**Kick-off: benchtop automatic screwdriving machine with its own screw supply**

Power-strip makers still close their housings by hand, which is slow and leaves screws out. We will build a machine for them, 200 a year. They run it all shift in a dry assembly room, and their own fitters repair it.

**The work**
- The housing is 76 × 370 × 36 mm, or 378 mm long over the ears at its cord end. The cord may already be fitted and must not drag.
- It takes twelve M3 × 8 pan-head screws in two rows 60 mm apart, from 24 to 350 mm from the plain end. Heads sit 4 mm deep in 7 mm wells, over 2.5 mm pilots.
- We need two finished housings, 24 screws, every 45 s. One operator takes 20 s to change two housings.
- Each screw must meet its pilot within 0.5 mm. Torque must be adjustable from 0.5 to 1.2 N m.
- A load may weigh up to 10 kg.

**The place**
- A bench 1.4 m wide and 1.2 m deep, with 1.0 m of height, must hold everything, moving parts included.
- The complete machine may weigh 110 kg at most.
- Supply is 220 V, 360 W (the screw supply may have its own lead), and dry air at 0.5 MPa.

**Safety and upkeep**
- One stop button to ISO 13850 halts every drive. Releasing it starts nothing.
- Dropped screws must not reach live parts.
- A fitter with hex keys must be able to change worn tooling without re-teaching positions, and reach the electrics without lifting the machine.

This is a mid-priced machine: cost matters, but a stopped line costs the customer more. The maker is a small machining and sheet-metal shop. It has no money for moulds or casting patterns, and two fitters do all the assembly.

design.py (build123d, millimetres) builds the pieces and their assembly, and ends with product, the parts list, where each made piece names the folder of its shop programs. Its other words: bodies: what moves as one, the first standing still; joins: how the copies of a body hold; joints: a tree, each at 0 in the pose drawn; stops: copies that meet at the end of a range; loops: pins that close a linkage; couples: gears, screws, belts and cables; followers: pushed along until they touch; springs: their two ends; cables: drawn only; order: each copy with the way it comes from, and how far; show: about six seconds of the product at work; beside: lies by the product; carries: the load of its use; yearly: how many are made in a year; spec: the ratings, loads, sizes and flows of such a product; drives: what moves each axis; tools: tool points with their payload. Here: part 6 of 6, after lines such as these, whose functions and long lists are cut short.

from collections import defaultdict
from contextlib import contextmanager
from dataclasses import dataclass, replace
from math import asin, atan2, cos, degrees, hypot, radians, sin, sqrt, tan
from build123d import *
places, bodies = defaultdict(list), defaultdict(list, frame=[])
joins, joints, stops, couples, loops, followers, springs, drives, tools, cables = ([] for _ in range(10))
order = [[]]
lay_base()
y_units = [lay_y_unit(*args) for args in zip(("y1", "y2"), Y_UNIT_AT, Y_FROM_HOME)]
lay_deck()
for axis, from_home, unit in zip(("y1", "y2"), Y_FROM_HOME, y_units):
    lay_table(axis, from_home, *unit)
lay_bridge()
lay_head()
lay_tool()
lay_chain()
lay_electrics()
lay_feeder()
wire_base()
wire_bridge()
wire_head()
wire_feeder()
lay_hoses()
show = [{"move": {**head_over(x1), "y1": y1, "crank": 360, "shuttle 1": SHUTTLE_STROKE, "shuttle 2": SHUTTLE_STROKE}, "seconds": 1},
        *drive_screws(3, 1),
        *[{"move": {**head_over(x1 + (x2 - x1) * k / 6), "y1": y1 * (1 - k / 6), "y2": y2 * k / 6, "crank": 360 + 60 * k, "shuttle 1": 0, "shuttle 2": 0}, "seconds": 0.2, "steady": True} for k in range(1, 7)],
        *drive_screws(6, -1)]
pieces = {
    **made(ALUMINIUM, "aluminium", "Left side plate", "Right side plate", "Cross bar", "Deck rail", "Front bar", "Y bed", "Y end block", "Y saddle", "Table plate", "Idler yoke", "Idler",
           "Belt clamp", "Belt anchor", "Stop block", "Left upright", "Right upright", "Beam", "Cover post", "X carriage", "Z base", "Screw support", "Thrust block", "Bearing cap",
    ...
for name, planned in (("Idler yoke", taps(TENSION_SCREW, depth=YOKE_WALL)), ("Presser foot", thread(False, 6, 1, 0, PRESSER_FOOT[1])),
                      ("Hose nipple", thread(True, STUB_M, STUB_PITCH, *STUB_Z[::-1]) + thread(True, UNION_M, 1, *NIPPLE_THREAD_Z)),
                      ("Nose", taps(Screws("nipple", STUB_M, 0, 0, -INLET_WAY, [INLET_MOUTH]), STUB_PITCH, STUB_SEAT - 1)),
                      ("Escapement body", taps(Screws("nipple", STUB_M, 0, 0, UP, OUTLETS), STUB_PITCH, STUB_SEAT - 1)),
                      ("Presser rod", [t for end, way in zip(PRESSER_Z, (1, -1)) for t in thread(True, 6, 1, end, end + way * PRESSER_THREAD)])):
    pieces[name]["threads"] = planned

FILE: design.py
product = {
    "name": "Twin-driver, twin-table benchtop screwdriving robot with blow feeder",
    "yearly": 200,
    "pieces": pieces,
    "bodies": bodies,
    "joins": joins,
    "joints": joints,
    "stops": stops,
    "loops": loops,
    "couples": couples,
    "followers": followers,
    "springs": springs,
    "drives": drives,
    "tools": tools,
    # 220 V, 360 W: fused inlet with its switch, terminals, then the logic supply and, through two poles of the stop relay, the motor supply and both driver controllers.
    # Earth is on the studs of the pan and the rear cover.
    # 36 V, 5.5 A: motor supply, the stop relay's third pole, four drives; the supply starts softly after the poles have closed, so they make no inrush on the drives.
    # Each drive has a power and an encoder cable to its motor and a step cable to the board; each ends in a keyed plug on the pan.
    # 24 V, 3 A: logic supply, board with a 2 A fuse. It feeds the touchscreen, fan, four home switches, start and load buttons and the safety relay.
    # The safety relay watches both contacts of the stop button. It closes only when the start button is pressed and the stop relay's mirror contact shows the poles open.
    # Its output feeds the stop relay's coil, the Z brake, the slide valve, the drivers' start lines and the feeder relay's coil:
    # the stop button cuts all eleven drives, lets the brake fall in and lifts the slides, and releasing it starts nothing.
    # 30 V, 1.6 A: each driver controller to its screwdriver, with start and torque lines to the board.
    # Feeder, 24 V, 2 A from its own inlet and supply, through the feeder relay: its controller feeds the gearmotor, vibrator, valves, buzzer, dial, counter and signal sockets.
    # Two track sensors stop the blades when the tracks are full; two ring sensors count each screw into its hose and give the robot its ready signal, or sound the buzzer.
    # Air, 0.5 MPa: regulator, valve, Y fittings, both slides. Feeder: inlet, regulator, manifold, then the shuttles and, by needle valves, the blow ports.
    "cables": cables,
    "order": order[0],
    "show": show,
    "beside": ["Feeder base-1"],
    "carries": [{"on": [f"Fixture-{n}"], "newtons": 100} for n in (1, 2)],
    "spec": {"grams": 80000, "volts": 220, "watts": 360},
}
